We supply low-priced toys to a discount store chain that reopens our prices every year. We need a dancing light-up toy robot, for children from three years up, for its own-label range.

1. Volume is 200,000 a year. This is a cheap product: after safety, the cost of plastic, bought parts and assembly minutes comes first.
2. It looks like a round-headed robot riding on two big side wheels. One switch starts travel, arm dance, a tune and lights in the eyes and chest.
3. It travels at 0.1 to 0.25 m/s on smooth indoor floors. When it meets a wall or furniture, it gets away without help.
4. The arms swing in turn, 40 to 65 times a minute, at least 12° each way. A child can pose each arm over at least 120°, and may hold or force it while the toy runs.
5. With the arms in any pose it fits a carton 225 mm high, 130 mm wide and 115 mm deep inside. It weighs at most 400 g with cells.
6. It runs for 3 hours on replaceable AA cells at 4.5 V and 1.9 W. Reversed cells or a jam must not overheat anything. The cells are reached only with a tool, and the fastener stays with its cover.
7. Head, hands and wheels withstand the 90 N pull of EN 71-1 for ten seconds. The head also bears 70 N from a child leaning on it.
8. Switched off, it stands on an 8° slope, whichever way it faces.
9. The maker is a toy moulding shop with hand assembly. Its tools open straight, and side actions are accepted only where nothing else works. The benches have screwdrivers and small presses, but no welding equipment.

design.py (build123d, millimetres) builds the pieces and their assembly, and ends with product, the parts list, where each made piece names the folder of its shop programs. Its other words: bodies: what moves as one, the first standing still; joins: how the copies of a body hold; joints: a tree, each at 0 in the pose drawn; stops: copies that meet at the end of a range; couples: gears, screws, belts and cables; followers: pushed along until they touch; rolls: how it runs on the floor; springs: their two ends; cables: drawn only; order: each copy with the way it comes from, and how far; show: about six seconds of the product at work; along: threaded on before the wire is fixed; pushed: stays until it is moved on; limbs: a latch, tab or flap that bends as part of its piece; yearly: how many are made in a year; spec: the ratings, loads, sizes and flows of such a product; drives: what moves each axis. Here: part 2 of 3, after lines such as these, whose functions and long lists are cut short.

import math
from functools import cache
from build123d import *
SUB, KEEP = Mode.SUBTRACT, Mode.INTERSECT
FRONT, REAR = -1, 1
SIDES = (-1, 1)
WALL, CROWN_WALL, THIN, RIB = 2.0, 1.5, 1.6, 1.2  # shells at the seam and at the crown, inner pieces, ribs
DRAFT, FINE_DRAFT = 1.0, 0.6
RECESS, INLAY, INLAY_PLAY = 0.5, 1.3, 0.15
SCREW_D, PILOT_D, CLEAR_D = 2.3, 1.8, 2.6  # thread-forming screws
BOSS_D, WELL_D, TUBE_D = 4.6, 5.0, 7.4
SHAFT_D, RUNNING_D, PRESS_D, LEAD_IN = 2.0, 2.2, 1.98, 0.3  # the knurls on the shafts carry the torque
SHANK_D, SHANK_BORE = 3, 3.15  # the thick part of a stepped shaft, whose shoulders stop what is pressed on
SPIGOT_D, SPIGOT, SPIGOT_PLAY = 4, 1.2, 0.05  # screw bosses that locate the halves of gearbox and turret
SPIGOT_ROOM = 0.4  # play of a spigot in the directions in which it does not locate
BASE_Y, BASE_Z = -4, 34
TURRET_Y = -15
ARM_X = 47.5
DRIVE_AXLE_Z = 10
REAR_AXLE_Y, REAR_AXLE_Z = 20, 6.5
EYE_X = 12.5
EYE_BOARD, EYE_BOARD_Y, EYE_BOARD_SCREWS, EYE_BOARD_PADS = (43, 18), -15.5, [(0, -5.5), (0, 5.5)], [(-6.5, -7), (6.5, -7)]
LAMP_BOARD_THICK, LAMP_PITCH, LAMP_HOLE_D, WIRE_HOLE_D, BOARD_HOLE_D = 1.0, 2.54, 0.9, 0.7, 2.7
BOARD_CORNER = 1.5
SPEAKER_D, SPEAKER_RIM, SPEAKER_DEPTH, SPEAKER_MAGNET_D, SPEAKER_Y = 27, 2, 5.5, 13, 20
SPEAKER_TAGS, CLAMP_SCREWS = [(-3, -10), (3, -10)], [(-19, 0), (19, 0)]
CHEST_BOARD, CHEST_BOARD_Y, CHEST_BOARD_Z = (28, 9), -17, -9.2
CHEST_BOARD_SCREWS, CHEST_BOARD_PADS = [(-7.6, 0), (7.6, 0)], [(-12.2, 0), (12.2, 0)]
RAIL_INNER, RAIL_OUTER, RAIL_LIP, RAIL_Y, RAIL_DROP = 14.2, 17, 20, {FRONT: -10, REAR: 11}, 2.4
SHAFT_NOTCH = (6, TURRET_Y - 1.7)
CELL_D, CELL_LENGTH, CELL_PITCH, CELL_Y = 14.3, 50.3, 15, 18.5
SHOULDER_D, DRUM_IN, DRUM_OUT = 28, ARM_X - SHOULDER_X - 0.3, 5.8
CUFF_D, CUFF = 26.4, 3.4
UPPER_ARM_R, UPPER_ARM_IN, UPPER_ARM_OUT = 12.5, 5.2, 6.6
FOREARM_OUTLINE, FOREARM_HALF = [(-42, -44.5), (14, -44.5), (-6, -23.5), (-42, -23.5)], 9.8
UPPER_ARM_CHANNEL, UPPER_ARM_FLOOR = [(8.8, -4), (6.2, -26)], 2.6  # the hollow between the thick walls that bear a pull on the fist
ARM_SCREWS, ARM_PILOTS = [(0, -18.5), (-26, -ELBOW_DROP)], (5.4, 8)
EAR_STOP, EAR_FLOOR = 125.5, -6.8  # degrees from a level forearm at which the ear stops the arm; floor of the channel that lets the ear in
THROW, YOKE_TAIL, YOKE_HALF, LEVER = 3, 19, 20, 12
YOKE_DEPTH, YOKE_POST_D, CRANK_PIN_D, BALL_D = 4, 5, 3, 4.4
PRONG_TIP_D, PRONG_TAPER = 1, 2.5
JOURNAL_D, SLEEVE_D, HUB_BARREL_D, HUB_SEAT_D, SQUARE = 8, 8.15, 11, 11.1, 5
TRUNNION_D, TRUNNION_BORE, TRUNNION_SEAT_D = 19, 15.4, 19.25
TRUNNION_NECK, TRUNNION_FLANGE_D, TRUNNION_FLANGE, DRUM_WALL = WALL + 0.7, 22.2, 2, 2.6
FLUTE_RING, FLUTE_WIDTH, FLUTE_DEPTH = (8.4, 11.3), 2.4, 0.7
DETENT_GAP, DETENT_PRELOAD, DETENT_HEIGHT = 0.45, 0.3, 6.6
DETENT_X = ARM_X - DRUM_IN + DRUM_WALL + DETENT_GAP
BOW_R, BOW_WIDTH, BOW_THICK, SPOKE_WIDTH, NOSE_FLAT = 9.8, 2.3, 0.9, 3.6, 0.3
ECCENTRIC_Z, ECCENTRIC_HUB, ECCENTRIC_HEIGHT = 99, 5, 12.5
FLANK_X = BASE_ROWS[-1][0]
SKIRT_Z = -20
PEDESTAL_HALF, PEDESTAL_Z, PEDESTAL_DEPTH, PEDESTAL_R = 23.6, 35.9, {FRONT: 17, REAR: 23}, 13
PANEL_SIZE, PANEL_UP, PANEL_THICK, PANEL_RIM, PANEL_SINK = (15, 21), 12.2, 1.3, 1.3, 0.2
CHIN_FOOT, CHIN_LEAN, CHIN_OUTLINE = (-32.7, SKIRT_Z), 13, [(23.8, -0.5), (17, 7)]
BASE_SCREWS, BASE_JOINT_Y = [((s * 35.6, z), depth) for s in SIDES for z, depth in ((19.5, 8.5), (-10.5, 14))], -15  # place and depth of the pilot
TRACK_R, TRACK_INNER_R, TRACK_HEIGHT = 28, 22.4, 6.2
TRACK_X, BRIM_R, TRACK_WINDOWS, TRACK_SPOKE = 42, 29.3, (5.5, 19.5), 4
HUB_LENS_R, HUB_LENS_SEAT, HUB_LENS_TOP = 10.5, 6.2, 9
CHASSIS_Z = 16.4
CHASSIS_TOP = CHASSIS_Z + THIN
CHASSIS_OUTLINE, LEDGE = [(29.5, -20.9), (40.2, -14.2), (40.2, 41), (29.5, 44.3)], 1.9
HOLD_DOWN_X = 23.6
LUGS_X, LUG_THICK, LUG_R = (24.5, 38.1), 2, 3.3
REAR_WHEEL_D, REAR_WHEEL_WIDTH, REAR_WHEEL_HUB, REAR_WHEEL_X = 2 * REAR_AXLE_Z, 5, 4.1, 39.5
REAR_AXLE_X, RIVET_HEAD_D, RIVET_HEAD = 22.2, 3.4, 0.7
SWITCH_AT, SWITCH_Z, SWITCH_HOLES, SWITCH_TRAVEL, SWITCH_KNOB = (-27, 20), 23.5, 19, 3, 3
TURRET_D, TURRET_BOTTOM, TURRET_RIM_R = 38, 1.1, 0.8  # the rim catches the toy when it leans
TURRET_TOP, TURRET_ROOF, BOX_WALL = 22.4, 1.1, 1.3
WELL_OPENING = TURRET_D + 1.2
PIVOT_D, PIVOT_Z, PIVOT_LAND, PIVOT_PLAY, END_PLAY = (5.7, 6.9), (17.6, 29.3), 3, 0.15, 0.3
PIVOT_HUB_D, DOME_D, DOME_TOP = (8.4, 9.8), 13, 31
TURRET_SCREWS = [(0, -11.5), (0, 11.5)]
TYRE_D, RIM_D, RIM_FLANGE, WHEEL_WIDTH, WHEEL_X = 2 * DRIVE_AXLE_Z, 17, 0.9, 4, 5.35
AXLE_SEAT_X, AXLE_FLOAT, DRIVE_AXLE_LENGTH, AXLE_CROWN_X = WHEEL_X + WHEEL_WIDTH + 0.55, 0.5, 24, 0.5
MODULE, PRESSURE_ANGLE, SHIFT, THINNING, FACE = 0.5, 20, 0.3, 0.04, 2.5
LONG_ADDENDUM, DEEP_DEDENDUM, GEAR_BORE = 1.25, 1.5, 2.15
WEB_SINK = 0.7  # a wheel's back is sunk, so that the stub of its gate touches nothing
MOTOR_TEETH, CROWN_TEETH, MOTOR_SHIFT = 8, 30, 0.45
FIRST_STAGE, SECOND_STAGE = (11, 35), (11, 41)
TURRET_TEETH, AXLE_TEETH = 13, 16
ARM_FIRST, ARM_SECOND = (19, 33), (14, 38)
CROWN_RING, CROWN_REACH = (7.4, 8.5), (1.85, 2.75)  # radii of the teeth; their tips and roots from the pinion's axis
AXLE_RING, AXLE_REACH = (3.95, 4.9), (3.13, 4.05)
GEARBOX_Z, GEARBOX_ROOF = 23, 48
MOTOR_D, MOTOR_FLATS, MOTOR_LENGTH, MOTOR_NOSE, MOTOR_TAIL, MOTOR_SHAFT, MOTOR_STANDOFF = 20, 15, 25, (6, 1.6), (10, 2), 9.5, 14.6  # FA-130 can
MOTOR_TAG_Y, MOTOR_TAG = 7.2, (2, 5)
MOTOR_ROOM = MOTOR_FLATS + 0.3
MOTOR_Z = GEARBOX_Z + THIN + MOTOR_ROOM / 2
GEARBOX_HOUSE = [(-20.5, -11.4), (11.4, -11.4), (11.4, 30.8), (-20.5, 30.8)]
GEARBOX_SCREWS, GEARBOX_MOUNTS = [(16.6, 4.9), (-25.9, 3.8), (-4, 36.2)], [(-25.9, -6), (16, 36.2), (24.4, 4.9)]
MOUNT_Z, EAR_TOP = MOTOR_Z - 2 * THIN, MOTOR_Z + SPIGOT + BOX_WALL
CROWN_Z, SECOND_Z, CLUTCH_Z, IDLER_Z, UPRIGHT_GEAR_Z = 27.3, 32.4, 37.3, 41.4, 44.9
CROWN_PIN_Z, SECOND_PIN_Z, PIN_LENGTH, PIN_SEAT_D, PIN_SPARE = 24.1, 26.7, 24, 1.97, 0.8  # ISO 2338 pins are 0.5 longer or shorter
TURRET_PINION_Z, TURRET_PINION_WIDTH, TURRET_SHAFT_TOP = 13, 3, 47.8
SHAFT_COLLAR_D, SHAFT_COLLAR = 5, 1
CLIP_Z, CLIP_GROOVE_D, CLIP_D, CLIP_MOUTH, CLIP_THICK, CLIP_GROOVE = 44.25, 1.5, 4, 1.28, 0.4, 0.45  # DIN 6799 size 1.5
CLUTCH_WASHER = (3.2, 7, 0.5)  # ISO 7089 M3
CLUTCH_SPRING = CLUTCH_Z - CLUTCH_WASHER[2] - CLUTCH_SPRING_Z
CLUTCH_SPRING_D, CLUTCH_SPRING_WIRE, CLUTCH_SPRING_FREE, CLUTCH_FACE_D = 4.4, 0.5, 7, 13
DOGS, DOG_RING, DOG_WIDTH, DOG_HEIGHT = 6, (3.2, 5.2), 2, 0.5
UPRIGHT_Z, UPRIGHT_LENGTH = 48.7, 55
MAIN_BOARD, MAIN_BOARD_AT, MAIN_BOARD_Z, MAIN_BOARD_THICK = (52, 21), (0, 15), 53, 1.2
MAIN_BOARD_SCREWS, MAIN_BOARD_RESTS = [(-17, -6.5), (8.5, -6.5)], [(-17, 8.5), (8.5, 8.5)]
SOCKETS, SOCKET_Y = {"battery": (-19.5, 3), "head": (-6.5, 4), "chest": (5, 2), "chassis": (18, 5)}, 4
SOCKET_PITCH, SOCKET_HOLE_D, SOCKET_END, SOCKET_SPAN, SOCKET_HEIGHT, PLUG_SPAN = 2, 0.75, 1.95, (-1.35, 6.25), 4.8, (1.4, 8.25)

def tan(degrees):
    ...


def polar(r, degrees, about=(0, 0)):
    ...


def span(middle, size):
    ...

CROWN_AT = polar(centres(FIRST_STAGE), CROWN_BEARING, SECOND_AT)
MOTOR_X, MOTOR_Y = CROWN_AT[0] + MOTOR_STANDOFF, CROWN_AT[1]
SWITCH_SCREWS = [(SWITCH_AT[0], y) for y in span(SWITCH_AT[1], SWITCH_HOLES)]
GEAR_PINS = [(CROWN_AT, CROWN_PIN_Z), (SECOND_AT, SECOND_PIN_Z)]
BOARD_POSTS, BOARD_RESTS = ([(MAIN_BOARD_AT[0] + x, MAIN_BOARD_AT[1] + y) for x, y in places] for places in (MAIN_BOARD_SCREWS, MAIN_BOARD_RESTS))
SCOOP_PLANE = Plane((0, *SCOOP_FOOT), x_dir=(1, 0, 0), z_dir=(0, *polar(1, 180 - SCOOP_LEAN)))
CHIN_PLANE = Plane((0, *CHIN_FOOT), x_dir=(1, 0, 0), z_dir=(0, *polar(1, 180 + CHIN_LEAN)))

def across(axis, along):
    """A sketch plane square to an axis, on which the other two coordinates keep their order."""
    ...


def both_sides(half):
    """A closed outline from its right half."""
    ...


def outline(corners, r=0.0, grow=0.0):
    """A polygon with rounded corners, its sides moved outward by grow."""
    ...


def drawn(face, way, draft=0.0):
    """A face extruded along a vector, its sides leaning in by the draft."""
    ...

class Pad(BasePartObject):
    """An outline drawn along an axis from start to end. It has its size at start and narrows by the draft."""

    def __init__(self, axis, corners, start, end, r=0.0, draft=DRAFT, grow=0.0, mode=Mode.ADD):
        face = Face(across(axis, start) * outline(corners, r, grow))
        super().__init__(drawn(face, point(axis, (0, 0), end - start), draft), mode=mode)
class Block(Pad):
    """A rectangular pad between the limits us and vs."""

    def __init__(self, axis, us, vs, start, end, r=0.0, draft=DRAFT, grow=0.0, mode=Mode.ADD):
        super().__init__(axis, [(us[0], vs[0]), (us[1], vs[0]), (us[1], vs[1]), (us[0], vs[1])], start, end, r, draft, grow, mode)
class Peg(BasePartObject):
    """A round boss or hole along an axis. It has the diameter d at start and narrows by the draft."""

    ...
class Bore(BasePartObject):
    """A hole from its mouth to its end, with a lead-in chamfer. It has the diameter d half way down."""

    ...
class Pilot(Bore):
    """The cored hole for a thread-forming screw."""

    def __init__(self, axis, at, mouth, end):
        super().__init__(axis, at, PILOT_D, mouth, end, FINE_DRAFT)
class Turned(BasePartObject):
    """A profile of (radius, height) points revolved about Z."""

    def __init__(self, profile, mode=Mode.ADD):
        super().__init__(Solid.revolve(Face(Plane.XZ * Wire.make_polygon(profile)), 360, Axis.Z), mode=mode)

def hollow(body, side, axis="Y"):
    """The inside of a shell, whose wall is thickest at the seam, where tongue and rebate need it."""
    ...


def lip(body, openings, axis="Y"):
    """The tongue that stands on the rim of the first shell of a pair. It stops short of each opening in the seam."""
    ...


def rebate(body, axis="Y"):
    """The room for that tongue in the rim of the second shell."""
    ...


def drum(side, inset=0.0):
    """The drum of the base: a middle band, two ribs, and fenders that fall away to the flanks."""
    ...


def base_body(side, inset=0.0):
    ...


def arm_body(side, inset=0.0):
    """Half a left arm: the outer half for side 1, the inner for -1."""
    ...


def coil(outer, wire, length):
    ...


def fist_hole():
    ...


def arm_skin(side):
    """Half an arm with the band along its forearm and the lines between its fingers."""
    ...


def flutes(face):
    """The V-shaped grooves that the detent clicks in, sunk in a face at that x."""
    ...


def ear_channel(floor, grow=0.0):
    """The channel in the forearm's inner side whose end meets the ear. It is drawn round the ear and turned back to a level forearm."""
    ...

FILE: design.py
def make_left_arm_inner():
    """Its trunnion runs in the torso's wall, and the flange behind that wall takes every pull on the arm."""
    wall, neck = DRUM_WALL - DRUM_IN, -DRUM_IN - TRUNNION_NECK
    with BuildPart() as inside:
        Block("X", span(0, SHOULDER_D), (FOREARM_OUTLINE[-1][1] - 1, UPPER_ARM_CHANNEL[0][1] - 1), 0, -FOREARM_HALF, draft=-DRAFT)
        Pad("X", both_sides(UPPER_ARM_CHANNEL), 0, UPPER_ARM_FLOOR - UPPER_ARM_IN, mode=SUB)
        Peg("X", (0, 0), SHOULDER_D - 2 * WALL + 0.3, 0, -DRUM_IN, DRAFT, SUB)
        Peg("X", (0, 0), CUFF_D, wall, -DRUM_IN)
        for at in ARM_SCREWS:
            Peg("X", at, TUBE_D, 0, -FOREARM_HALF, -DRAFT)
        # the wall steps in behind the channel for the ear
        add(ear_channel(EAR_FLOOR + CROWN_WALL, WALL))
    with BuildPart() as shell:
        add(arm_skin(-1))
        Peg("X", (0, 0), CUFF_D, CUFF + 1 - DRUM_IN, -DRUM_IN, DRAFT)
        Peg("X", (0, 0), TRUNNION_D, -DRUM_IN, neck)
        Peg("X", (0, 0), TRUNNION_FLANGE_D, neck, neck - TRUNNION_FLANGE, DRAFT)
        Peg("X", (0, 0), TRUNNION_BORE, neck - TRUNNION_FLANGE, -DRUM_IN, DRAFT, SUB)
        add(hollow(arm_body, -1, "X") - inside.part, mode=SUB)
        add(lip(arm_body, [fist_hole()], "X"))
        add([fist_hole(), ear_channel(EAR_FLOOR), *flutes(wall)], mode=SUB)
        Bore("X", (0, 0), SLEEVE_D, -DRUM_IN, wall)
        for at in ARM_SCREWS:
            Peg("X", at, WELL_D, -RIB, -FOREARM_HALF - 1, -DRAFT, SUB)
            Peg("X", at, CLEAR_D, 0, -RIB, mode=SUB)
    return shell.part


def make_left_arm_outer():
    with BuildPart() as inside:
        for at in ARM_SCREWS:
            Peg("X", at, BOSS_D, 0, FOREARM_HALF, -DRAFT)
    with BuildPart() as shell:
        add(arm_skin(1))
        add(hollow(arm_body, 1, "X") - inside.part, mode=SUB)
        add(rebate(arm_body, "X") - inside.part, mode=SUB)
        add(fist_hole(), mode=SUB)
        for at, depth in zip(ARM_SCREWS, ARM_PILOTS):
            Pilot("X", at, 0, depth)
    return shell.part


def make_right_arm_inner():
    with BuildPart() as shell:
        add(make_left_arm_inner())
        mirror(about=Plane.YZ, mode=Mode.REPLACE)
    return shell.part


def make_right_arm_outer():
    with BuildPart() as shell:
        add(make_left_arm_outer())
        mirror(about=Plane.YZ, mode=Mode.REPLACE)
    return shell.part


# Base


def base_openings(side):
    """The openings for the waist, the turret, the track covers and the chassis."""
    with BuildPart() as openings:
        Block("Y", span(0, 2 * RAIL_OUTER + 0.4), (PEDESTAL_Z - 9, PEDESTAL_Z + 3), -side * 2, RAIL_Y[side] - BASE_Y + side * 0.2, draft=FINE_DRAFT)
        if side == FRONT:
            Block("Y", span(0, SHAFT_NOTCH[0]), (PEDESTAL_Z - 3, PEDESTAL_Z + 3), -4, SHAFT_NOTCH[1] - BASE_Y)
            Peg("Z", (0, TURRET_Y - BASE_Y), WELL_OPENING, SKIRT_Z - 3, CHASSIS_Z - BASE_Z + 0.1)
        for s in SIDES:
            Peg("X", (0, 0), 2 * TRACK_R + 0.4, s * (TRACK_X - THIN - 0.2), s * (FLANK_X + 3))
        (x0, y0), (x1, y1), (x2, y2), (x3, y3) = [(x, y + TURRET_Y - BASE_Y) for x, y in CHASSIS_OUTLINE]
        Pad("Z", both_sides([(x0, y0 + LEDGE), (x1 + 0.5, y1 + LEDGE + 1.5), (x2 + 0.5, y2 - LEDGE - 0.5), (x3, y3 - LEDGE)]), SKIRT_Z - 3, CHASSIS_Z - BASE_Z + 0.1, draft=0)
    return openings.solids()


def base_ribs(side):
    """Ribs that hold the chassis down and the track covers out."""
    edge = CHASSIS_OUTLINE[0 if side == FRONT else -1][1] + TURRET_Y - BASE_Y
    low = CHASSIS_TOP - BASE_Z + 0.1
    with BuildPart() as ribs:
        for s in SIDES:
            Block("Y", span(s * HOLD_DOWN_X, THIN), (low, low + 8), edge - side * 2.6, side * 40, draft=-FINE_DRAFT)
            Block("Y", span(s * (TRACK_X - THIN - 0.15 - RIB / 2), RIB), span(0, 10), side * (TRACK_R - 2), side * 40, draft=-FINE_DRAFT)
    return ribs.part


PANEL_PLANE = SCOOP_PLANE.offset(-RECESS).shift_origin(SCOOP_PLANE.from_local_coords((0, PANEL_UP, -RECESS)))


def make_base_front():
    with BuildPart() as inside:
        add(base_ribs(FRONT))
        for at, _ in BASE_SCREWS:
            Peg("Y", at, BOSS_D, BASE_JOINT_Y, -40, -FINE_DRAFT)
    with BuildSketch(PANEL_PLANE) as seat:
        with Locations((0, 0.2)):
            RectangleRounded(PANEL_SIZE[0] + 0.3, PANEL_SIZE[1] + 0.7, 1.6)
    with BuildPart() as shell:
        add(base_body(FRONT))
        add(hollow(base_body, FRONT) - inside.part, mode=SUB)
        add(lip(base_body, base_openings(FRONT)))
        add(base_openings(FRONT), mode=SUB)
        add(drawn(seat.sketch.face(), (0, -3, 0)), mode=SUB)
        add(drawn(Face(CHIN_PLANE * outline(both_sides(CHIN_OUTLINE))), (0, -3, 0)), mode=SUB)
        for at, depth in BASE_SCREWS:
            Pilot("Y", at, BASE_JOINT_Y, BASE_JOINT_Y - depth)
    return shell.part


def make_base_rear():
    with BuildPart() as tubes:
        for at, _ in BASE_SCREWS:
            Peg("Y", at, TUBE_D - 0.2, BASE_JOINT_Y, 40, -FINE_DRAFT)
        add(drum(REAR, WALL / 2).fuse(Block("Y", (-42, 42), (-17, 28), 0, -20, draft=0, mode=Mode.PRIVATE)), mode=KEEP)
    with BuildPart() as shell:
        add(base_body(REAR))
        add(hollow(base_body, REAR) - base_ribs(REAR), mode=SUB)
        add(rebate(base_body), mode=SUB)
        add(base_openings(REAR), mode=SUB)
        add(tubes.part)
        for at, _ in BASE_SCREWS:
            Peg("Y", at, WELL_D - 0.2, BASE_JOINT_Y + THIN, 40, -FINE_DRAFT, SUB)
            Peg("Y", at, CLEAR_D, BASE_JOINT_Y, 0, mode=SUB)
    return shell.part


def make_base_panel():
    with BuildPart() as panel:
        with BuildSketch():
            RectangleRounded(*PANEL_SIZE, 1.5)
        extrude(amount=PANEL_THICK)
        chamfer(panel.edges().group_by(Axis.Z)[-1], 0.3)
        Block("Z", *(span(0, size - 2 * PANEL_RIM) for size in PANEL_SIZE), PANEL_THICK, PANEL_THICK - PANEL_SINK, r=0.8, draft=30, mode=SUB)
    return panel.part


def make_track_cover():
    """The imitation tyre on a backing disc. Z points outward; the brim is trapped inside the flank."""
    r, inner, top, lean = TRACK_R, TRACK_INNER_R, TRACK_HEIGHT, 0.15
    with BuildPart() as cover:
        with BuildSketch(Plane.XZ) as section:
            Polygon((CLEAR_D / 2, 0), (CLEAR_D / 2, -THIN), (inner + THIN - lean, -THIN), (inner + THIN, top - THIN), (r - THIN - lean, top - THIN), (r - THIN, -THIN),
                    (r, -THIN), (r, 0), (r - lean, top), (inner + lean, top), (inner, 0), align=None)
            crown = section.vertices().group_by(Axis.Y)[-1].sort_by(Axis.X)
            fillet(crown[-1], 2)
            fillet(section.vertices().group_by(Axis.Y)[-1].sort_by(Axis.X)[0], 0.8)
        revolve(axis=Axis.Z)
        with BuildSketch():
            Circle(BRIM_R)
            Circle(r - 1, mode=SUB)
            split(bisect_by=Plane.XZ.offset(BASE_Z - CHASSIS_Z), keep=Keep.BOTTOM)
        extrude(amount=-THIN)
        # windows in the backing disc
        with BuildSketch() as windows:
            Circle(TRACK_WINDOWS[1])
            Circle(TRACK_WINDOWS[0], mode=SUB)
            for turn in (0, 90):
                Rectangle(2 * r, TRACK_SPOKE, rotation=turn, mode=SUB)
            fillet(windows.vertices(), 1)
        extrude(amount=-THIN, mode=SUB)
    return cover.part


def make_wheel_disc():
    """The dished disc inside the imitation tyre."""
    r, seat, lens = TRACK_INNER_R - 0.2, HUB_LENS_SEAT, HUB_LENS_R + 0.15
    with BuildPart() as disc:
        with BuildSketch(Plane.XZ):
            with BuildLine():
                Polyline((lens, seat + 1.2), (lens, seat), (BOSS_D / 2 + 0.3, seat), (BOSS_D / 2 + 0.3, seat - THIN), (lens + 1, seat - THIN), (lens + 1.8, seat - 0.5),
                         (r - THIN - 0.1, seat - 2), (r - THIN, 0), (r, 0), (r - 0.1, seat - 0.7))
                RadiusArc((r - 0.1, seat - 0.7), (lens, seat + 1.2), -90)
            make_face()
        revolve(axis=Axis.Z)
    return disc.part


def make_hub_lens():
    """The domed hub, whose boss takes the screw that holds the flank together."""
    r, seat, top, boss = HUB_LENS_R, HUB_LENS_SEAT, HUB_LENS_TOP, BOSS_D / 2
    with BuildPart() as lens:
        with BuildSketch(Plane.XZ):
            with BuildLine():
                Polyline((r, seat + 1.4), (r, seat), (r - THIN, seat), (r - THIN - 0.5, seat + 0.4), (boss + 0.1, top - THIN), (boss, 0), (0, 0), (0, top))
                TangentArc((0, top), (r, seat + 1.4), tangent=(1, 0))
            make_face()
        revolve(axis=Axis.Z)
        Pilot("Z", (0, 0), 0, top - THIN)
    return lens.part


# Chassis and gearbox


def make_chassis():
    axle, well = (REAR_AXLE_Y - TURRET_Y, REAR_AXLE_Z), WELL_OPENING + 2 * RIB
    with BuildPart() as chassis:
        Pad("Z", both_sides(CHASSIS_OUTLINE), CHASSIS_Z, CHASSIS_TOP, r=1.5, draft=0)
        Peg("Z", (0, 0), well, GEARBOX_Z, CHASSIS_TOP, -DRAFT)
        Peg("Z", (0, 0), WELL_OPENING, CHASSIS_Z, GEARBOX_Z, DRAFT, SUB)
        # beams from the base's ribs to the gearbox's posts
        for s in SIDES:
            Block("Z", span(s * HOLD_DOWN_X, THIN), (CHASSIS_OUTLINE[0][1] + 3, CHASSIS_OUTLINE[-1][1] - 3), GEARBOX_Z - 0.3, CHASSIS_TOP, draft=-FINE_DRAFT)
        for at in GEARBOX_MOUNTS:
            Peg("Z", at, BOSS_D + 0.6, MOUNT_Z, CHASSIS_TOP, -DRAFT)
            Pilot("Z", at, MOUNT_Z, CHASSIS_TOP)
        for at in SWITCH_SCREWS:
            Peg("Z", at, BOSS_D, SWITCH_Z, CHASSIS_TOP, -DRAFT)
            Block("Z", (at[0], -HOLD_DOWN_X), span(at[1], BOSS_D - 0.4), GEARBOX_Z - 0.3, CHASSIS_TOP, draft=-FINE_DRAFT)
            Pilot("Z", at, SWITCH_Z, CHASSIS_TOP - 1)
        Block("Z", span(SWITCH_AT[0], SWITCH_KNOB + 1), span(SWITCH_AT[1], SWITCH_KNOB + SWITCH_TRAVEL + 1), CHASSIS_Z, CHASSIS_TOP, r=0.5, draft=0, mode=SUB)
        for s in SIDES:
            for x in LUGS_X:
                Block("Z", span(s * x, LUG_THICK), span(axle[0], 2 * LUG_R), REAR_AXLE_Z - LUG_R, CHASSIS_Z, draft=-DRAFT)
        # a rib from wheel to wheel takes a pull on either
        Block("Z", span(0, 2 * LUGS_X[1]), span(axle[0], THIN), REAR_AXLE_Z + LUG_R, CHASSIS_Z, draft=-FINE_DRAFT)
        Peg("X", axle, SHANK_BORE, -REAR_WHEEL_X, REAR_WHEEL_X, mode=SUB)
    return chassis.part


MOTOR_BAY = [(0, MOTOR_Y - MOTOR_D / 2 - 0.2), (MOTOR_X + MOTOR_LENGTH + 0.2, MOTOR_Y - MOTOR_D / 2 - 0.2), (MOTOR_X + MOTOR_LENGTH + 0.2, GEARBOX_HOUSE[2][1]), (0, GEARBOX_HOUSE[2][1])]
GEARBOX_OUTLINE = [*GEARBOX_HOUSE[:2], (GEARBOX_HOUSE[1][0], MOTOR_BAY[0][1]), *MOTOR_BAY[1:3], GEARBOX_HOUSE[3]]
BULKHEAD = (MOTOR_X - 0.2 - RIB, MOTOR_X - 0.2), span(MOTOR_Y, 11)


def ear_tab(at, start, end, draft=0.0):
    """A lug that joins a screw outside the gearbox to the nearest wall."""
    x, y = at
    way = (0, -1) if y > GEARBOX_HOUSE[2][1] else (1, 0) if x < 0 else (0, 1)
    with BuildSketch(Plane.XY.offset(start)) as tab:
        with Locations((x + way[0] * 0.9, y + way[1] * 0.9)):
            SlotCenterToCenter(1.8, 6.2, rotation=90 * abs(way[1]))
        with Locations((x + way[0] * 3.3, y + way[1] * 3.3)):
            Rectangle(3, 6.2, rotation=90 * abs(way[1]))
    return drawn(tab.sketch.face(), (0, 0, end - start), draft)


def motor_seats():
    with BuildPart() as seats:
        Peg("X", (MOTOR_Y, MOTOR_Z), MOTOR_NOSE[0] + 0.15, MOTOR_X - 3, MOTOR_X + 1)
        Peg("X", (MOTOR_Y, MOTOR_Z), MOTOR_TAIL[0] + 0.15, MOTOR_X + MOTOR_LENGTH - 1, MOTOR_X + MOTOR_LENGTH + 4)
    return seats.solids()


def tag_notches():
    with BuildPart() as notches:
        for s in SIDES:
            Block("Z", span(MOTOR_BAY[1][0] + 1, 4), span(MOTOR_Y + s * (MOTOR_TAG_Y + 0.1), MOTOR_TAG[0] + 0.6), MOTOR_Z, MOTOR_Z + 1.6, draft=0)
    return notches.solids()


def pivot_profile(play, drop, foot, top):
    """The side of the turret's post from foot to top: two drafted lands and a cone. With play it is the bore round the post, whose cone lies lower."""
    land = lambda k, z: ((PIVOT_D[k] + play) / 2 + (z - PIVOT_Z[k]) * tan(FINE_DRAFT), z)
    return [land(0, foot), land(0, PIVOT_Z[0] + PIVOT_LAND - drop), land(1, PIVOT_Z[1] - PIVOT_LAND - drop), land(1, top)]


def make_gearbox_lower():
    floor, ceiling, foot = GEARBOX_Z + THIN, PIVOT_Z[1] + END_PLAY, PIVOT_Z[0]
    with BuildPart() as tray:
        Pad("Z", GEARBOX_OUTLINE, MOTOR_Z, GEARBOX_Z, r=1, grow=BOX_WALL)
        for at in GEARBOX_SCREWS:
            add(ear_tab(at, MOTOR_Z - THIN, MOTOR_Z))
            Peg("Z", at, BOSS_D + 0.2, MOTOR_Z - THIN, GEARBOX_Z + 2, DRAFT)
            Peg("Z", at, SPIGOT_D, MOTOR_Z, MOTOR_Z + SPIGOT)
        for at in GEARBOX_MOUNTS:
            add(ear_tab(at, MOTOR_Z, MOUNT_Z, DRAFT))
            Peg("Z", at, CLEAR_D, MOTOR_Z, MOUNT_Z, FINE_DRAFT, SUB)
        Pad("Z", GEARBOX_OUTLINE, MOTOR_Z, floor, r=1, mode=SUB)
        Block("Z", *BULKHEAD, MOTOR_Z, floor, draft=-FINE_DRAFT)
        # the dome and the post: the turret runs outside it, the turret shaft inside
        Peg("Z", (0, 0), DOME_D, DOME_TOP, floor, -DRAFT)
        Peg("Z", (0, 0), PIVOT_HUB_D[1] + 0.8, GEARBOX_Z, ceiling, FINE_DRAFT, SUB)
        Turned([(0, foot), (PIVOT_D[0] / 2 - LEAD_IN, foot), *pivot_profile(0, 0, foot + LEAD_IN, ceiling), (0, ceiling)])
        Bore("Z", (0, 0), SHANK_BORE, DOME_TOP, DOME_TOP - PIVOT_LAND)
        Peg("Z", (0, 0), SHANK_BORE + 0.25, foot, DOME_TOP - PIVOT_LAND, FINE_DRAFT, SUB)
        for (at, seat), top in zip(GEAR_PINS, (CROWN_Z, SECOND_Z)):
            Peg("Z", at, BOSS_D, top, floor, -DRAFT)
            Bore("Z", at, PIN_SEAT_D, top, seat)
        for at in GEARBOX_SCREWS:
            Pilot("Z", at, MOTOR_Z + SPIGOT, floor + 1.5)
        add(motor_seats(), mode=SUB)
    return tray.part


CROWN_TOP = SECOND_Z + FACE + 0.6
IDLER_TOP = GEARBOX_ROOF - END_PLAY


def spigot_slot(at, toward, mouth, way):
    """The room for a spigot that only keeps a cover from turning: a slot with a lead-in, which points at the locating spigot."""
    width, length = SPIGOT_D + SPIGOT_PLAY, SPIGOT_D + SPIGOT_ROOM
    with BuildPart() as slot:
        for grow, depth, taper in ((0, SPIGOT, 0), (2 * LEAD_IN, LEAD_IN, 45)):
            with BuildSketch(Plane((*at, mouth), x_dir=Vector(toward) - Vector(at), z_dir=(0, 0, way))):
                SlotOverall(length + grow, width + grow)
            extrude(amount=depth, taper=taper)
    return slot.part


def make_gearbox_upper():
    """Its ears go over the spigots of the lower half: a close bore locates it, a slot keeps it from turning, and the third bore is free.
    The bores for the pins take the longest pin, and hold at least 2.2 of the shortest."""
    roof, low_roof = GEARBOX_ROOF + BOX_WALL, MOTOR_Z + MOTOR_ROOM / 2
    locating, slotted, free = GEARBOX_SCREWS
    with BuildPart() as cover:
        Pad("Z", GEARBOX_OUTLINE, MOTOR_Z, low_roof + BOX_WALL, r=1, grow=BOX_WALL)
        Pad("Z", GEARBOX_HOUSE, MOTOR_Z, roof, r=1, grow=BOX_WALL)
        for at in GEARBOX_SCREWS:
            add(ear_tab(at, MOTOR_Z, EAR_TOP))
            Peg("Z", at, CLEAR_D, MOTOR_Z, EAR_TOP, mode=SUB)
        Bore("Z", locating, SPIGOT_D + SPIGOT_PLAY, MOTOR_Z, MOTOR_Z + SPIGOT)
        add(spigot_slot(slotted, locating, MOTOR_Z, 1), mode=SUB)
        Bore("Z", free, SPIGOT_D + SPIGOT_ROOM, MOTOR_Z, MOTOR_Z + SPIGOT)
        Pad("Z", GEARBOX_OUTLINE, MOTOR_Z, low_roof, r=1, mode=SUB)
        Pad("Z", GEARBOX_HOUSE, MOTOR_Z, GEARBOX_ROOF, r=1, mode=SUB)
        Block("Z", *BULKHEAD, MOTOR_Z, GEARBOX_ROOF, draft=-FINE_DRAFT)
        Peg("Z", CROWN_AT, 4.2, CROWN_TOP + END_PLAY, GEARBOX_ROOF, -FINE_DRAFT)
        for (at, seat), mouth, play in zip(GEAR_PINS, (CROWN_TOP + END_PLAY, GEARBOX_ROOF), (0.2, 0.1)):
            end = seat + PIN_LENGTH + PIN_SPARE
            Peg("Z", at, BOSS_D, roof, end + 1.1, DRAFT)
            Bore("Z", at, SHAFT_D + play, mouth, end, FINE_DRAFT)
        Peg("Z", (0, 0), UPRIGHT_HUB_D + 0.2 + 2 * BOX_WALL, roof, roof + 1.5)
        Bore("Z", (0, 0), UPRIGHT_HUB_D + 0.15, GEARBOX_ROOF, roof + 1.5)
        for at in BOARD_POSTS:
            Peg("Z", at, BOSS_D, MAIN_BOARD_Z, roof, -DRAFT)
            Pilot("Z", at, MAIN_BOARD_Z, GEARBOX_ROOF)
        for at in BOARD_RESTS:
            Peg("Z", at, 2, MAIN_BOARD_Z, roof, -DRAFT)
        add(motor_seats() + tag_notches(), mode=SUB)
    return cover.part


# Gears

UPRIGHT_HUB_D, SECOND_HUB = 5.4, (4, 1)


def involute(angle):
    return math.tan(angle) - angle


def half_tooth(teeth, shift, r):
    """Half the angle that a tooth takes up at the radius r."""
    alpha = math.radians(PRESSURE_ANGLE)
    base = MODULE * teeth / 2 * math.cos(alpha)
    at_pitch = (math.pi / 2 + 2 * shift * math.tan(alpha) - THINNING / MODULE) / teeth
    return at_pitch + involute(alpha) - involute(math.acos(min(base / r, 1)))


class Teeth(BasePartObject):
    """An involute spur gear from start to end along Z, with a tooth on +X."""

    def __init__(self, teeth, shift, start, end, addendum=1.0, dedendum=1.25):
        pitch = MODULE * teeth / 2
        root, tip = pitch + MODULE * (shift - dedendum), pitch + MODULE * (shift + addendum)
        foot = max(root, pitch * math.cos(math.radians(PRESSURE_ANGLE)))
        foot = root if foot - root < 0.1 else foot
        edges = []
        for k in range(teeth):
            flank = lambda r, s, n=k: Vector(*polar(r, 360 * n / teeth + s * math.degrees(half_tooth(teeth, shift, r))), start)
            for s in SIDES:
                edges.append(Edge.make_three_point_arc(flank(foot, s), flank((foot + tip) / 2, s), flank(tip, s)))
                edges += [Edge.make_line(flank(root, s), flank(foot, s))] if foot > root else []
            edges += [Edge.make_line(flank(tip, -1), flank(tip, 1)), Edge.make_line(flank(root, 1), flank(root, -1, k + 1))]
        super().__init__(Solid.extrude(Face(Wire(edges)), (0, 0, end - start)))


class Pinion(Teeth):
    def __init__(self, teeth, start, end):
        super().__init__(teeth, SHIFT, start, end, dedendum=DEEP_DEDENDUM)


class Wheel(Teeth):
    def __init__(self, teeth, start, end):
        super().__init__(teeth, -SHIFT, start, end, addendum=LONG_ADDENDUM)


def web_radii(teeth, hub_d):
    return hub_d / 2 + 0.3, MODULE * teeth / 2 - 1.8


class SunkWeb(Turned):
    """The hollow in a wheel's back, between its hub and its rim."""

    def __init__(self, teeth, hub_d):
        inner, outer = web_radii(teeth, hub_d)
        super().__init__([(inner, 0), (inner + 0.2, WEB_SINK), (outer - 0.2, WEB_SINK), (outer, 0)], SUB)


def crown_tooth(teeth, pinion, shift, ring, reach, face):
    """One tooth of a crown wheel whose disc has its face at that height. Outward its flanks lean more, as the pinion's do."""
    base = MODULE * pinion / 2 * math.cos(math.radians(PRESSURE_ANGLE))
    sections = []
    for r in ring:
        rolling = r * pinion / teeth
        slope = math.tan(math.acos(base / rolling))
        half = math.pi * r / teeth - rolling * half_tooth(pinion, shift, rolling) - 2 * THINNING
        sections.append(across("X", r) * Wire.make_polygon(both_sides([(half + (h - rolling) * slope, face + reach[1] - h) for h in reach])))
    return Solid.make_loft(sections, ruled=True)


MOTOR_PINION_X, MOTOR_PINION_WIDTH, MOTOR_PINION_NOSE = 6.1, 4.5, (3.2, 2)


def make_motor_pinion():
    """Its bore is blind, and stops on the end of the motor's shaft."""
    depth = MOTOR_PINION_X + MOTOR_PINION_WIDTH + MOTOR_SHAFT - MOTOR_STANDOFF
    with BuildPart() as gear:
        Teeth(MOTOR_TEETH, MOTOR_SHIFT, 0, MOTOR_PINION_WIDTH, 0.7)
        Peg("Z", (0, 0), MOTOR_PINION_NOSE[0], MOTOR_PINION_WIDTH, MOTOR_PINION_WIDTH + MOTOR_PINION_NOSE[1])
        Bore("Z", (0, 0), PRESS_D, 0, depth)
    return gear.part


CROWN_FACE = MOTOR_Z - CROWN_REACH[1] - CROWN_Z


def make_crown_gear():
    with BuildPart() as gear:
        Peg("Z", (0, 0), BOSS_D, 0, CROWN_FACE)
        Peg("Z", (0, 0), 2 * CROWN_RING[1] + 0.3, CROWN_FACE - THIN, CROWN_FACE)
        with PolarLocations(0, CROWN_TEETH):
            add(crown_tooth(CROWN_TEETH, MOTOR_TEETH, MOTOR_SHIFT, CROWN_RING, CROWN_REACH, CROWN_FACE))
        Pinion(FIRST_STAGE[0], CROWN_FACE, CROWN_TOP - CROWN_Z)
        Bore("Z", (0, 0), GEAR_BORE, 0, CROWN_TOP - CROWN_Z)
    return gear.part


def make_second_gear():
    height = IDLER_Z - SECOND_Z
    with BuildPart() as gear:
        Wheel(FIRST_STAGE[1], 0, FACE)
        SunkWeb(FIRST_STAGE[1], BOSS_D)
        Pinion(SECOND_STAGE[0], FACE, height - SECOND_HUB[1])
        Peg("Z", (0, 0), SECOND_HUB[0], height - SECOND_HUB[1], height)
        Bore("Z", (0, 0), GEAR_BORE, 0, height)
    return gear.part


def dogs(face, play=0.0):
    """The V-shaped ridges of the slip clutch, hanging from a face at that height."""
    with BuildPart() as ridges:
        ridge = Pad("X", both_sides([(DOG_WIDTH / 2, face)]) + [(0, face - DOG_HEIGHT)], DOG_RING[0] - play, DOG_RING[1] + play, draft=0, mode=Mode.PRIVATE)
        with PolarLocations(0, DOGS):
            add(ridge)
    return ridges.solids()


def make_clutch_gear():
    """Free on the turret shaft; its spring presses its grooves on the ridges of the clutch pinion, which centre it."""
    with BuildPart() as gear:
        Wheel(SECOND_STAGE[1], 0, FACE)
        SunkWeb(SECOND_STAGE[1], CLUTCH_WASHER[1])
        add(dogs(FACE, 0.2), mode=SUB)
        Bore("Z", (0, 0), SHANK_BORE, 0, FACE)
    return gear.part


def make_clutch_pinion():
    """Pressed down to the shaft's shoulder; the clip above it takes the spring's push."""
    flange, height = RIB, CLIP_Z - 0.1 - CLUTCH_Z - FACE
    with BuildPart() as gear:
        Peg("Z", (0, 0), CLUTCH_FACE_D, 0, flange)
        add(dogs(0))
        Pinion(ARM_FIRST[0], flange, height)
        Bore("Z", (0, 0), PRESS_D, 0, height)
    return gear.part


def make_clutch_spring():
    return coil(CLUTCH_SPRING_D, CLUTCH_SPRING_WIRE, CLUTCH_SPRING)

def make_idler_gear():
    with BuildPart() as gear:
        Wheel(ARM_FIRST[1], 0, FACE)
        SunkWeb(ARM_FIRST[1], BOSS_D)
        Pinion(ARM_SECOND[0], FACE, IDLER_TOP - IDLER_Z)
        Bore("Z", (0, 0), GEAR_BORE, 0, IDLER_TOP - IDLER_Z)
    return gear.part


def make_upright_gear():
    """Its hub runs in the gearbox roof, takes the upright shaft, and rides on the tip of the turret shaft."""
    top = UPRIGHT_Z + 6 - UPRIGHT_GEAR_Z
    with BuildPart() as gear:
        Wheel(ARM_SECOND[1], 0, FACE)
        SunkWeb(ARM_SECOND[1], BOSS_D)
        Peg("Z", (0, 0), UPRIGHT_HUB_D + 2, FACE, IDLER_TOP - UPRIGHT_GEAR_Z)
        Peg("Z", (0, 0), UPRIGHT_HUB_D, FACE, top - 4)
        Peg("Z", (0, 0), UPRIGHT_HUB_D, top - 4, top, 3)
        Bore("Z", (0, 0), GEAR_BORE, 0, TURRET_SHAFT_TOP - UPRIGHT_GEAR_Z)
        Bore("Z", (0, 0), PRESS_D, top, UPRIGHT_Z - UPRIGHT_GEAR_Z)
    return gear.part


TURRET_PINION_BORE = 5 / 64 * IN


def make_turret_pinion():
    """Pressed up to the shaft's shoulder; the turret hangs on it when the toy is lifted."""
    with BuildPart() as gear:
        Teeth(TURRET_TEETH, SHIFT, 0, TURRET_PINION_WIDTH)
        Bore("Z", (0, 0), TURRET_PINION_BORE, TURRET_PINION_WIDTH, 0)
    return gear.part


AXLE_CROWN_BACK, AXLE_CROWN_HUB = AXLE_REACH[1] - WHEEL_X, AXLE_REACH[1] - AXLE_CROWN_X


def make_axle_crown():
    """Its hub stops on the axle's shoulder, and the left wheel on its back."""
    with BuildPart() as gear:
        Peg("Z", (0, 0), BOSS_D, 0, AXLE_CROWN_HUB, DRAFT)
        Peg("Z", (0, 0), 2 * AXLE_RING[1] + 0.4, 0, AXLE_CROWN_BACK)
        with PolarLocations(0, AXLE_TEETH):
            add(crown_tooth(AXLE_TEETH, TURRET_TEETH, SHIFT, AXLE_RING, AXLE_REACH, 0))
        Bore("Z", (0, 0), PRESS_D, AXLE_CROWN_HUB, AXLE_CROWN_BACK)
    return gear.part


# Shafts of steel wire, knurled where a gear or wheel is pressed on

POINT = 0.2
TURRET_SHAFT_LENGTH, TURRET_SHANK = TURRET_SHAFT_TOP - TURRET_PINION_Z, (TURRET_PINION_WIDTH, CLUTCH_Z + FACE - TURRET_PINION_Z)
CLIP_SEAT = span(CLIP_Z + CLIP_THICK - CLIP_GROOVE / 2 - TURRET_PINION_Z, CLIP_GROOVE)
AXLE_SHANK = DRIVE_AXLE_LENGTH / 2 - WHEEL_X, DRIVE_AXLE_LENGTH / 2 + AXLE_CROWN_X
REAR_SHANK = REAR_WHEEL_X - REAR_AXLE_X
RIVET_TAIL = RIVET_HEAD * (RIVET_HEAD_D / SHAFT_D) ** 2


def shaft_profile(length, shank=(), collar=None):
    """A shaft with pointed ends. It is thicker between the two heights of its shank, on which a collar may stand."""
    r, thick, swell = SHAFT_D / 2, SHANK_D / 2, SHAFT_COLLAR_D / 2
    rim = [(thick, collar), (swell, collar), (swell, collar + SHAFT_COLLAR), (thick, collar + SHAFT_COLLAR)] if collar else []
    middle = [(r, shank[0]), (thick, shank[0]), *rim, (thick, shank[1]), (r, shank[1])] if shank else []
    return [(0, 0), (r - POINT, 0), (r, POINT), *middle, (r, length - POINT), (r - POINT, length), (0, length)]


def shaft(length, shank=()):
    with BuildPart() as rod:
        Turned(shaft_profile(length, shank))
    return rod.part


def make_turret_shaft():
    """Its shank runs in the gearbox's post, and guides the clutch spring, which stands on the collar."""
    with BuildPart() as rod:
        Turned(shaft_profile(TURRET_SHAFT_LENGTH, TURRET_SHANK, DOME_TOP - TURRET_PINION_Z))
        add(ring(CLIP_GROOVE_D, SHANK_D, *CLIP_SEAT), mode=SUB)
    return rod.part


def make_upright_shaft():
    return shaft(UPRIGHT_LENGTH)


def make_drive_axle():
    return shaft(DRIVE_AXLE_LENGTH, AXLE_SHANK)


def rivet_profile(staked):
    r, thick, swell, seat = SHAFT_D / 2, SHANK_D / 2, SHAFT_COLLAR_D / 2, REAR_SHANK + REAR_WHEEL_HUB
    head = [(r, seat), (RIVET_HEAD_D / 2, seat), (RIVET_HEAD_D / 2, seat + RIVET_HEAD), (0, seat + RIVET_HEAD)]
    tail = [(r, seat + RIVET_TAIL - POINT), (r - POINT, seat + RIVET_TAIL), (0, seat + RIVET_TAIL)]
    return [(0, 0), (swell, 0), (swell, SHAFT_COLLAR), (thick, SHAFT_COLLAR), (thick, REAR_SHANK), (r, REAR_SHANK), *(head if staked else tail)]


def make_rear_axle(staked=True):
    """A shoulder rivet: as headed, or with its tail spun over the wheel's hub, so that neither can come off."""
    with BuildPart() as rivet:
        Turned(rivet_profile(staked))
    return rivet.part


# Turret and wheels


def axle_ribs(end):
    """The two cross ribs of a turret half that seat the axle."""
    with BuildPart() as ribs:
        for s in SIDES:
            Block("Z", (s * AXLE_SEAT_X, s * (AXLE_SEAT_X + BOX_WALL)), span(0, TURRET_D), DRIVE_AXLE_Z, end, draft=-FINE_DRAFT)
    return ribs.part


def axle_seats():
    """One round seat, and one that lets its wheel drop into a hollow of the floor."""
    with BuildPart() as seats:
        Peg("X", (0, DRIVE_AXLE_Z), RUNNING_D, AXLE_SEAT_X - 1, AXLE_SEAT_X + 2.4)
        with BuildSketch(across("X", -AXLE_SEAT_X + 1)):
            with Locations((0, DRIVE_AXLE_Z - AXLE_FLOAT / 2)):
                SlotCenterToCenter(AXLE_FLOAT, RUNNING_D, rotation=90)
        extrude(amount=-3.4)
    return seats.solids()


def make_turret_body():
    """The floor of its hub carries the end of the post, and steadies the shaft at its pinion. The roof stands 0.9 clear of the stretched tyres."""
    roof, (thrust, top) = TURRET_TOP - TURRET_ROOF, PIVOT_Z
    foot, mouth = TURRET_PINION_Z + TURRET_PINION_WIDTH + END_PLAY, (PIVOT_D[1] + PIVOT_PLAY) / 2 + LEAD_IN
    with BuildPart() as room:
        Peg("Z", (0, 0), TURRET_D - 2 * BOX_WALL, DRIVE_AXLE_Z, roof, DRAFT)
        add(axle_ribs(roof), mode=SUB)
        Peg("Z", (0, 0), PIVOT_HUB_D[0], foot, roof, -DRAFT, SUB)
        Block("Z", span(0, 1), [y for _, y in TURRET_SCREWS], thrust, roof, draft=-FINE_DRAFT, mode=SUB)
    with BuildPart() as body:
        Peg("Z", (0, 0), TURRET_D, DRIVE_AXLE_Z, TURRET_TOP, DRAFT)
        fillet(body.edges().sort_by(Axis.Z)[-1], TURRET_RIM_R)
        Peg("Z", (0, 0), PIVOT_HUB_D[1], TURRET_TOP, top, FINE_DRAFT)
        add(room.part, mode=SUB)
        add(axle_seats(), mode=SUB)
        Turned([(0, thrust), *pivot_profile(PIVOT_PLAY, END_PLAY, thrust, top - LEAD_IN), (mouth, top), (0, top)], SUB)
        Peg("Z", (0, 0), SHANK_BORE, foot, thrust, mode=SUB)
        for at in TURRET_SCREWS:
            Peg("Z", at, BOSS_D, DRIVE_AXLE_Z, roof, -FINE_DRAFT)
            Peg("Z", at, SPIGOT_D, DRIVE_AXLE_Z, DRIVE_AXLE_Z - SPIGOT)
            Pilot("Z", at, DRIVE_AXLE_Z - SPIGOT, roof - 2)
    return body.part


TURRET_SCREW_Z = DRIVE_AXLE_Z - SPIGOT - BOX_WALL


def make_turret_cover():
    """It goes over the spigots of the body: a close bore locates it, and a slot keeps it from turning."""
    floor = TURRET_BOTTOM + BOX_WALL
    locating, slotted = TURRET_SCREWS
    with BuildPart() as room:
        Peg("Z", (0, 0), TURRET_D - 2 * BOX_WALL, DRIVE_AXLE_Z, floor, DRAFT)
        fillet(room.edges().sort_by(Axis.Z)[0], 0.4)
        add(axle_ribs(floor), mode=SUB)
        for at in TURRET_SCREWS:
            Peg("Z", at, TUBE_D - 0.2, DRIVE_AXLE_Z, floor, -DRAFT, SUB)
    with BuildPart() as cover:
        Peg("Z", (0, 0), TURRET_D, DRIVE_AXLE_Z, TURRET_BOTTOM, DRAFT)
        fillet(cover.edges().sort_by(Axis.Z)[0], TURRET_RIM_R)
        add(room.part, mode=SUB)
        add(axle_seats(), mode=SUB)
        for s in SIDES:
            Block("Z", (s * (WHEEL_X - 0.4), s * (WHEEL_X + WHEEL_WIDTH + 0.4)), span(0, 18), TURRET_BOTTOM, floor + 0.5, r=0.5, draft=0, mode=SUB)
        Bore("Z", locating, SPIGOT_D + SPIGOT_PLAY, DRIVE_AXLE_Z, DRIVE_AXLE_Z - SPIGOT)
        add(spigot_slot(slotted, locating, DRIVE_AXLE_Z, -1), mode=SUB)
        for at in TURRET_SCREWS:
            Peg("Z", at, WELL_D - 0.2, TURRET_SCREW_Z, TURRET_BOTTOM, -DRAFT, SUB)
            Peg("Z", at, CLEAR_D, DRIVE_AXLE_Z, floor, mode=SUB)
    return cover.part


def make_drive_wheel():
    """A hub, a web and a rim with a flange for the tyre."""
    r, hub, w, web = RIM_D / 2, BOSS_D / 2, WHEEL_WIDTH, span(WHEEL_WIDTH / 2, RIB + 0.2)
    with BuildPart() as wheel:
        Turned([(0, 0), (hub, 0), (hub, web[0]), (r - RIB, web[0]), (r - RIB, 0), (r + 0.7, 0), (r + 0.7, RIM_FLANGE), (r, RIM_FLANGE), (r - 0.05, w - LEAD_IN), (r - LEAD_IN, w), (r - RIB, w), (r - RIB, web[1]), (hub, web[1]), (hub, w + 0.4), (0, w + 0.4)])
        Bore("Z", (0, 0), PRESS_D, 0, w + 0.4)
    return wheel.part


def make_tyre():
    """Drawn as moulded; stretched 4 % over the rim, it is 20.6 across."""
    with BuildPart() as tyre:
        Peg("Z", (0, 0), TYRE_D, 0, WHEEL_WIDTH - RIM_FLANGE)
        fillet(tyre.edges().filter_by(GeomType.CIRCLE), 0.6)
        Peg("Z", (0, 0), RIM_D - 0.7, 0, WHEEL_WIDTH, mode=SUB)
    return tyre.part


def make_rear_wheel():
    r, hub, w, web = REAR_WHEEL_D / 2, BOSS_D / 2, REAR_WHEEL_WIDTH, span(REAR_WHEEL_WIDTH / 2, THIN)
    with BuildPart() as wheel:
        Turned([(0, 0), (hub, 0), (hub, web[0]), (r - THIN, web[0]), (r - THIN, 0.3), (r - 0.3, 0.3), (r, w / 2), (r - 0.3, w - 0.3), (r - THIN, w - 0.3), (r - THIN, web[1]), (hub, web[1]), (hub, REAR_WHEEL_HUB), (0, REAR_WHEEL_HUB)])
        Bore("Z", (0, 0), PRESS_D, 0, REAR_WHEEL_HUB)
    return wheel.part


# Arm drive


def make_eccentric():
    with BuildPart() as crank:
        Peg("Z", (0, 0), BOSS_D, ECCENTRIC_HUB, 0, DRAFT)
        Peg("Z", (0, 0), 2 * THROW + CRANK_PIN_D + 0.4, ECCENTRIC_HUB, ECCENTRIC_HUB + THIN)
        Peg("Z", (THROW, 0), CRANK_PIN_D, ECCENTRIC_HUB, ECCENTRIC_HEIGHT)
        chamfer(crank.edges().sort_by(Axis.Z)[-1], 0.5)
        Bore("Z", (0, 0), PRESS_D, 0, UPRIGHT_Z + UPRIGHT_LENGTH - ECCENTRIC_Z)
    return crank.part


def make_yoke():
    """A T that rocks about Y: two pointed prongs find and straddle the eccentric's pin, and a fork at each end takes a hub's lever."""
    prong, fork, bar, reach = CRANK_PIN_D + 0.15, BALL_D / 2 + 0.15, 3, TURRET_Y + LEVER - THROW - 0.3
    taper = math.degrees(math.atan((CRANK_PIN_D - PRONG_TIP_D) / 2 / PRONG_TAPER))
    with BuildPart() as yoke:
        tail = [(prong - 0.9, -YOKE_TAIL + 4), (prong - 0.9, -YOKE_TAIL), (prong + 1.3, -YOKE_TAIL), (prong + 2.4, -YOKE_TAIL + 5), (bar, -YOKE_TAIL + 9), (bar, -6), (6, -bar), (YOKE_HALF - 4, -bar), (YOKE_HALF - 4, bar)]
        Pad("Y", both_sides(tail), -1, 1, draft=0)
        Peg("Y", (0, 0), YOKE_POST_D + 0.2 + 2 * THIN, *span(0, YOKE_DEPTH))
        for s in SIDES:
            Block("Y", (s * (YOKE_HALF - 4.8), s * (YOKE_HALF + 2.6)), span(0, 2 * fork + 3.6), *span(0, YOKE_DEPTH), r=0.8, draft=0)
            Block("Y", (s * (YOKE_HALF - 3), s * (YOKE_HALF + 4)), span(0, 2 * fork), *span(0, YOKE_DEPTH), r=0.5, draft=0, mode=SUB)
            Peg("Y", (s * prong, -YOKE_TAIL), CRANK_PIN_D, 1, reach)
            Peg("Y", (s * prong, -YOKE_TAIL), CRANK_PIN_D, reach, reach - PRONG_TAPER, taper)
        Bore("Y", (0, 0), YOKE_POST_D + 0.2, *span(0, YOKE_DEPTH))
    return yoke.part


HUB_SHOULDER, HUB_SQUARE = ARM_X - DRUM_IN - YOKE_HALF, DETENT_X - YOKE_HALF
HUB_END = HUB_SQUARE + DETENT_HEIGHT - THIN


def make_shoulder_hub():
    """A hollow barrel along Z with a ball-ended lever, a journal for the arm's end wall, and a square for the detent."""
    back = -THIN
    with BuildPart() as hub:
        Peg("Z", (0, 0), HUB_BARREL_D, 0, back)
        Peg("Z", (0, 0), HUB_BARREL_D, 0, HUB_SHOULDER, FINE_DRAFT)
        Peg("Z", (0, 0), JOURNAL_D, HUB_SHOULDER, HUB_SQUARE)
        chamfer(hub.edges().sort_by(Axis.Z)[-1], LEAD_IN)
        Block("Z", span(0, SQUARE), span(0, SQUARE), HUB_SQUARE, HUB_END, r=0.6, draft=0)
        Pad("Z", both_sides([(2.6, -4), (1.2, -LEVER + 3), (1.2, -LEVER)]), -RIB, RIB, draft=0)
        with Locations((0, -LEVER, 0)):
            Sphere(BALL_D / 2)
        Peg("Z", (0, 0), HUB_BARREL_D - 2 * BOX_WALL, back, HUB_SHOULDER - THIN, FINE_DRAFT, SUB)
        Peg("Z", (0, 0), JOURNAL_D - 2 * THIN, back, HUB_END - 8.6, DRAFT, SUB)
        Pilot("Z", (0, 0), HUB_END, HUB_END - 7.4)
    return hub.part


def make_detent():
    """Two bows, each held at both ends, whose noses are drawn 0.3 into the flutes that they press on; it slips at about 40 mN m either way."""
    inner, outer = span(BOW_R, BOW_WIDTH)
    land = -DETENT_GAP - DETENT_PRELOAD
    nose = [(NOSE_FLAT / 2, land - FLUTE_DEPTH * (1 - NOSE_FLAT / FLUTE_WIDTH)), (FLUTE_WIDTH / 2, land), (FLUTE_WIDTH / 2, BOW_THICK / 2)]
    with BuildPart() as detent:
        with BuildSketch():
            Circle(outer)
            Circle(inner, mode=SUB)
        extrude(amount=BOW_THICK)
        with BuildSketch():
            Rectangle(2 * outer, SPOKE_WIDTH)
            Circle(outer, mode=KEEP)
        extrude(amount=THIN)
        for s in SIDES:
            Pad("Y", both_sides(nose), s * (inner + 0.05), s * (outer - 0.1), draft=0)
        Peg("Z", (0, 0), SQUARE + 4.2, 0, DETENT_HEIGHT)
        Block("Z", span(0, SQUARE + 0.1), span(0, SQUARE + 0.1), 0, DETENT_HEIGHT - THIN, r=0.5, draft=0, mode=SUB)
        Peg("Z", (0, 0), CLEAR_D, 0, DETENT_HEIGHT, mode=SUB)
    return detent.part


# Circuit boards


def board(size, thick, holes):
    with BuildPart() as plate:
        with BuildSketch():
            RectangleRounded(*size, BOARD_CORNER)
            for d, places in holes:
                with Locations(places):
                    Circle(d / 2, mode=SUB)
        extrude(amount=thick)
    return plate.part


def pins_of(ways):
    """Where the pins of a socket stand across it, from pin 1."""
    return [SOCKET_PITCH * ((ways - 1) / 2 - k) for k in range(ways)]


def make_main_board():
    pins = [(x + pin, SOCKET_Y) for x, ways in SOCKETS.values() for pin in pins_of(ways)]
    return board(MAIN_BOARD, MAIN_BOARD_THICK, [(BOARD_HOLE_D, MAIN_BOARD_SCREWS), (SOCKET_HOLE_D, pins)])


def make_eye_board():
    pins = [(e * EYE_X + s * LAMP_PITCH / 2, 0) for e in SIDES for s in SIDES]
    return board(EYE_BOARD, LAMP_BOARD_THICK, [(BOARD_HOLE_D, EYE_BOARD_SCREWS), (LAMP_HOLE_D, pins), (WIRE_HOLE_D, EYE_BOARD_PADS)])


def make_chest_board():
    pins = [(s * LAMP_PITCH / 2, 0) for s in SIDES]
    return board(CHEST_BOARD, LAMP_BOARD_THICK, [(BOARD_HOLE_D, CHEST_BOARD_SCREWS), (LAMP_HOLE_D, pins), (WIRE_HOLE_D, CHEST_BOARD_PADS)])


# Bought parts


def make_motor_can():
    """FA-130: the shaft points along +Z from the front face; the flats lie across X."""
    tail = -MOTOR_LENGTH
    with BuildPart() as can:
        with BuildSketch():
            Circle(MOTOR_D / 2)
            Rectangle(MOTOR_FLATS, MOTOR_D, mode=KEEP)
        extrude(amount=tail)
        Peg("Z", (0, 0), MOTOR_NOSE[0], 0, MOTOR_NOSE[1])
        Peg("Z", (0, 0), MOTOR_TAIL[0], tail, tail - MOTOR_TAIL[1])
        for s in SIDES:
            Block("Z", (0.5, 0.9), span(s * MOTOR_TAG_Y, MOTOR_TAG[0]), tail, tail - MOTOR_TAG[1], draft=0)
        Peg("Z", (0, 0), SHAFT_D + 0.06, MOTOR_NOSE[1], tail, mode=SUB)
        Peg("Z", (0, 0), 13, -3, tail + 4, mode=SUB)
    return can.part


def make_motor_rotor():
    with BuildPart() as rotor:
        Peg("Z", (0, 0), SHAFT_D, MOTOR_SHAFT, -MOTOR_LENGTH + 0.1)
        Peg("Z", (0, 0), 12.4, -3.1, -MOTOR_LENGTH + 4.1)
    return rotor.part


def make_motor_capacitor():
    """A ceramic disc on two legs that reach the motor's tags; the origin lies between the tags."""
    with BuildPart() as capacitor:
        Peg("X", (0, 6.6), 4.4, -1, 1)
        for s in SIDES:
            leg = Vector(0, s * (MOTOR_TAG_Y - 1.4), -4.8)
            add(Solid.make_cylinder(0.25, leg.length, Plane((0, s * 1.2, 6.2), z_dir=leg)))
            Peg("Z", (0, s * (MOTOR_TAG_Y - 0.2)), 1, 0, 1.8)
    return capacitor.part


def make_clutch_clip():
    """DIN 6799, open toward -X."""
    with BuildPart() as clip:
        with BuildSketch():
            Circle(CLIP_D / 2)
            Circle(CLIP_GROOVE_D / 2, mode=SUB)
            Rectangle(CLIP_D, CLIP_MOUTH, align=(Align.MAX, Align.CENTER), mode=SUB)
        extrude(amount=CLIP_THICK)
    return clip.part


def make_speaker():
    """The cone faces +Z from z = 0."""
    r, magnet = SPEAKER_D / 2, SPEAKER_MAGNET_D / 2
    with BuildPart() as speaker:
        Turned([(0, -1), (r - 2, -0.4), (r - 1.2, 0), (r, 0), (r, -SPEAKER_RIM), (magnet, -SPEAKER_RIM - 1), (magnet, -SPEAKER_DEPTH), (0, -SPEAKER_DEPTH)])
        for x, z in SPEAKER_TAGS:
            Peg("Z", (x, -z), 2, -SPEAKER_RIM, -SPEAKER_RIM - 1.2)
    return speaker.part


SWITCH_PLATE, SWITCH_BODY, SWITCH_PINS = 0.5, (6, 13, 5.5), 4


def make_switch_body():
    """A slide switch whose plate lies on z = 0; its knob points down and slides along Y."""
    w, length, high = SWITCH_BODY
    with BuildPart() as body:
        Block("Z", span(0, w), span(0, SWITCH_HOLES + 4.6), 0, SWITCH_PLATE, r=1, draft=0)
        Block("Z", span(0, w), span(0, length), 0, high, draft=0)
        for y in (-SWITCH_PINS, 0, SWITCH_PINS):
            Block("Z", span(0, 1.6), span(y, 0.5), high, high + 3, draft=0)
        Block("Z", span(0, SWITCH_KNOB + 0.2), span(0, SWITCH_KNOB + SWITCH_TRAVEL + 0.6), 0, 1, draft=0, mode=SUB)
        Block("Z", span(0, 4.7), span(0, 7 + SWITCH_TRAVEL), 0.9, 4.1, draft=0, mode=SUB)
        for y in span(0, SWITCH_HOLES):
            Peg("Z", (0, y), CLEAR_D, 0, SWITCH_PLATE, mode=SUB)
    return body.part


def make_switch_slider():
    with BuildPart() as slider:
        Block("Z", span(0, 4.6), span(0, 7), 0.95, 4.05, draft=0)
        Block("Z", span(0, SWITCH_KNOB), span(0, SWITCH_KNOB), 0.95, -10, draft=0)
    return slider.part


def lamp(d, height):
    with BuildPart() as led:
        Peg("Z", (0, 0), d + 0.8, 0, 1)
        Peg("Z", (0, 0), d, 1, height)
        fillet(led.edges().sort_by(Axis.Z)[-1], d / 2 - 0.1)
        for x in span(0, LAMP_PITCH):
            Block("Z", span(x, 0.5), span(0, 0.5), 0, -LAMP_BOARD_THICK - 1, draft=0)
    return led.part


def make_socket(ways):
    """JST S2B-PH-K to S5B-PH-K, open toward +Y, with the slot for its plug's key."""
    w, high = 2 * (pins_of(ways)[0] + SOCKET_END), SOCKET_HEIGHT
    with BuildPart() as socket:
        Block("Y", span(0, w), (0, high), *SOCKET_SPAN, draft=0)
        Block("Y", span(0, w - 1), (0.5, high - 0.5), PLUG_SPAN[0], SOCKET_SPAN[1], draft=0, mode=SUB)
        Block("Y", span(0, w - 4.7), (1, high), PLUG_SPAN[0] + 1, SOCKET_SPAN[1], draft=0, mode=SUB)
        for x in pins_of(ways):
            Block("Z", span(x, 0.5), span(0, 0.5), 0, -3.2, draft=0)
    return socket.part


def make_plug(ways):
    """JST PHR-2 to PHR-5, about its socket's origin."""
    w, high = 2 * (pins_of(ways)[0] + SOCKET_END), SOCKET_HEIGHT
    with BuildPart() as plug:
        Block("Y", span(0, w - 0.98), span(high / 2, high - 0.98), PLUG_SPAN[0], SOCKET_SPAN[1], draft=0)
        Block("Y", span(0, w - 4.9), (1, high), PLUG_SPAN[0] + 1.2, SOCKET_SPAN[1], draft=0)
        Block("Y", span(0, w), (0.3, high), SOCKET_SPAN[1], PLUG_SPAN[1], draft=0)
    return plug.part


def make_cell():
    """IEC LR6, from its minus end."""
    r = CELL_D / 2
    with BuildPart() as cell:
        Turned([(0, 0), (r - 0.4, 0), (r, 0.5), (r, 48.6), (r - 0.4, 49.1), (2.55, 49.1), (2.55, CELL_LENGTH), (0, CELL_LENGTH)])
    return cell.part
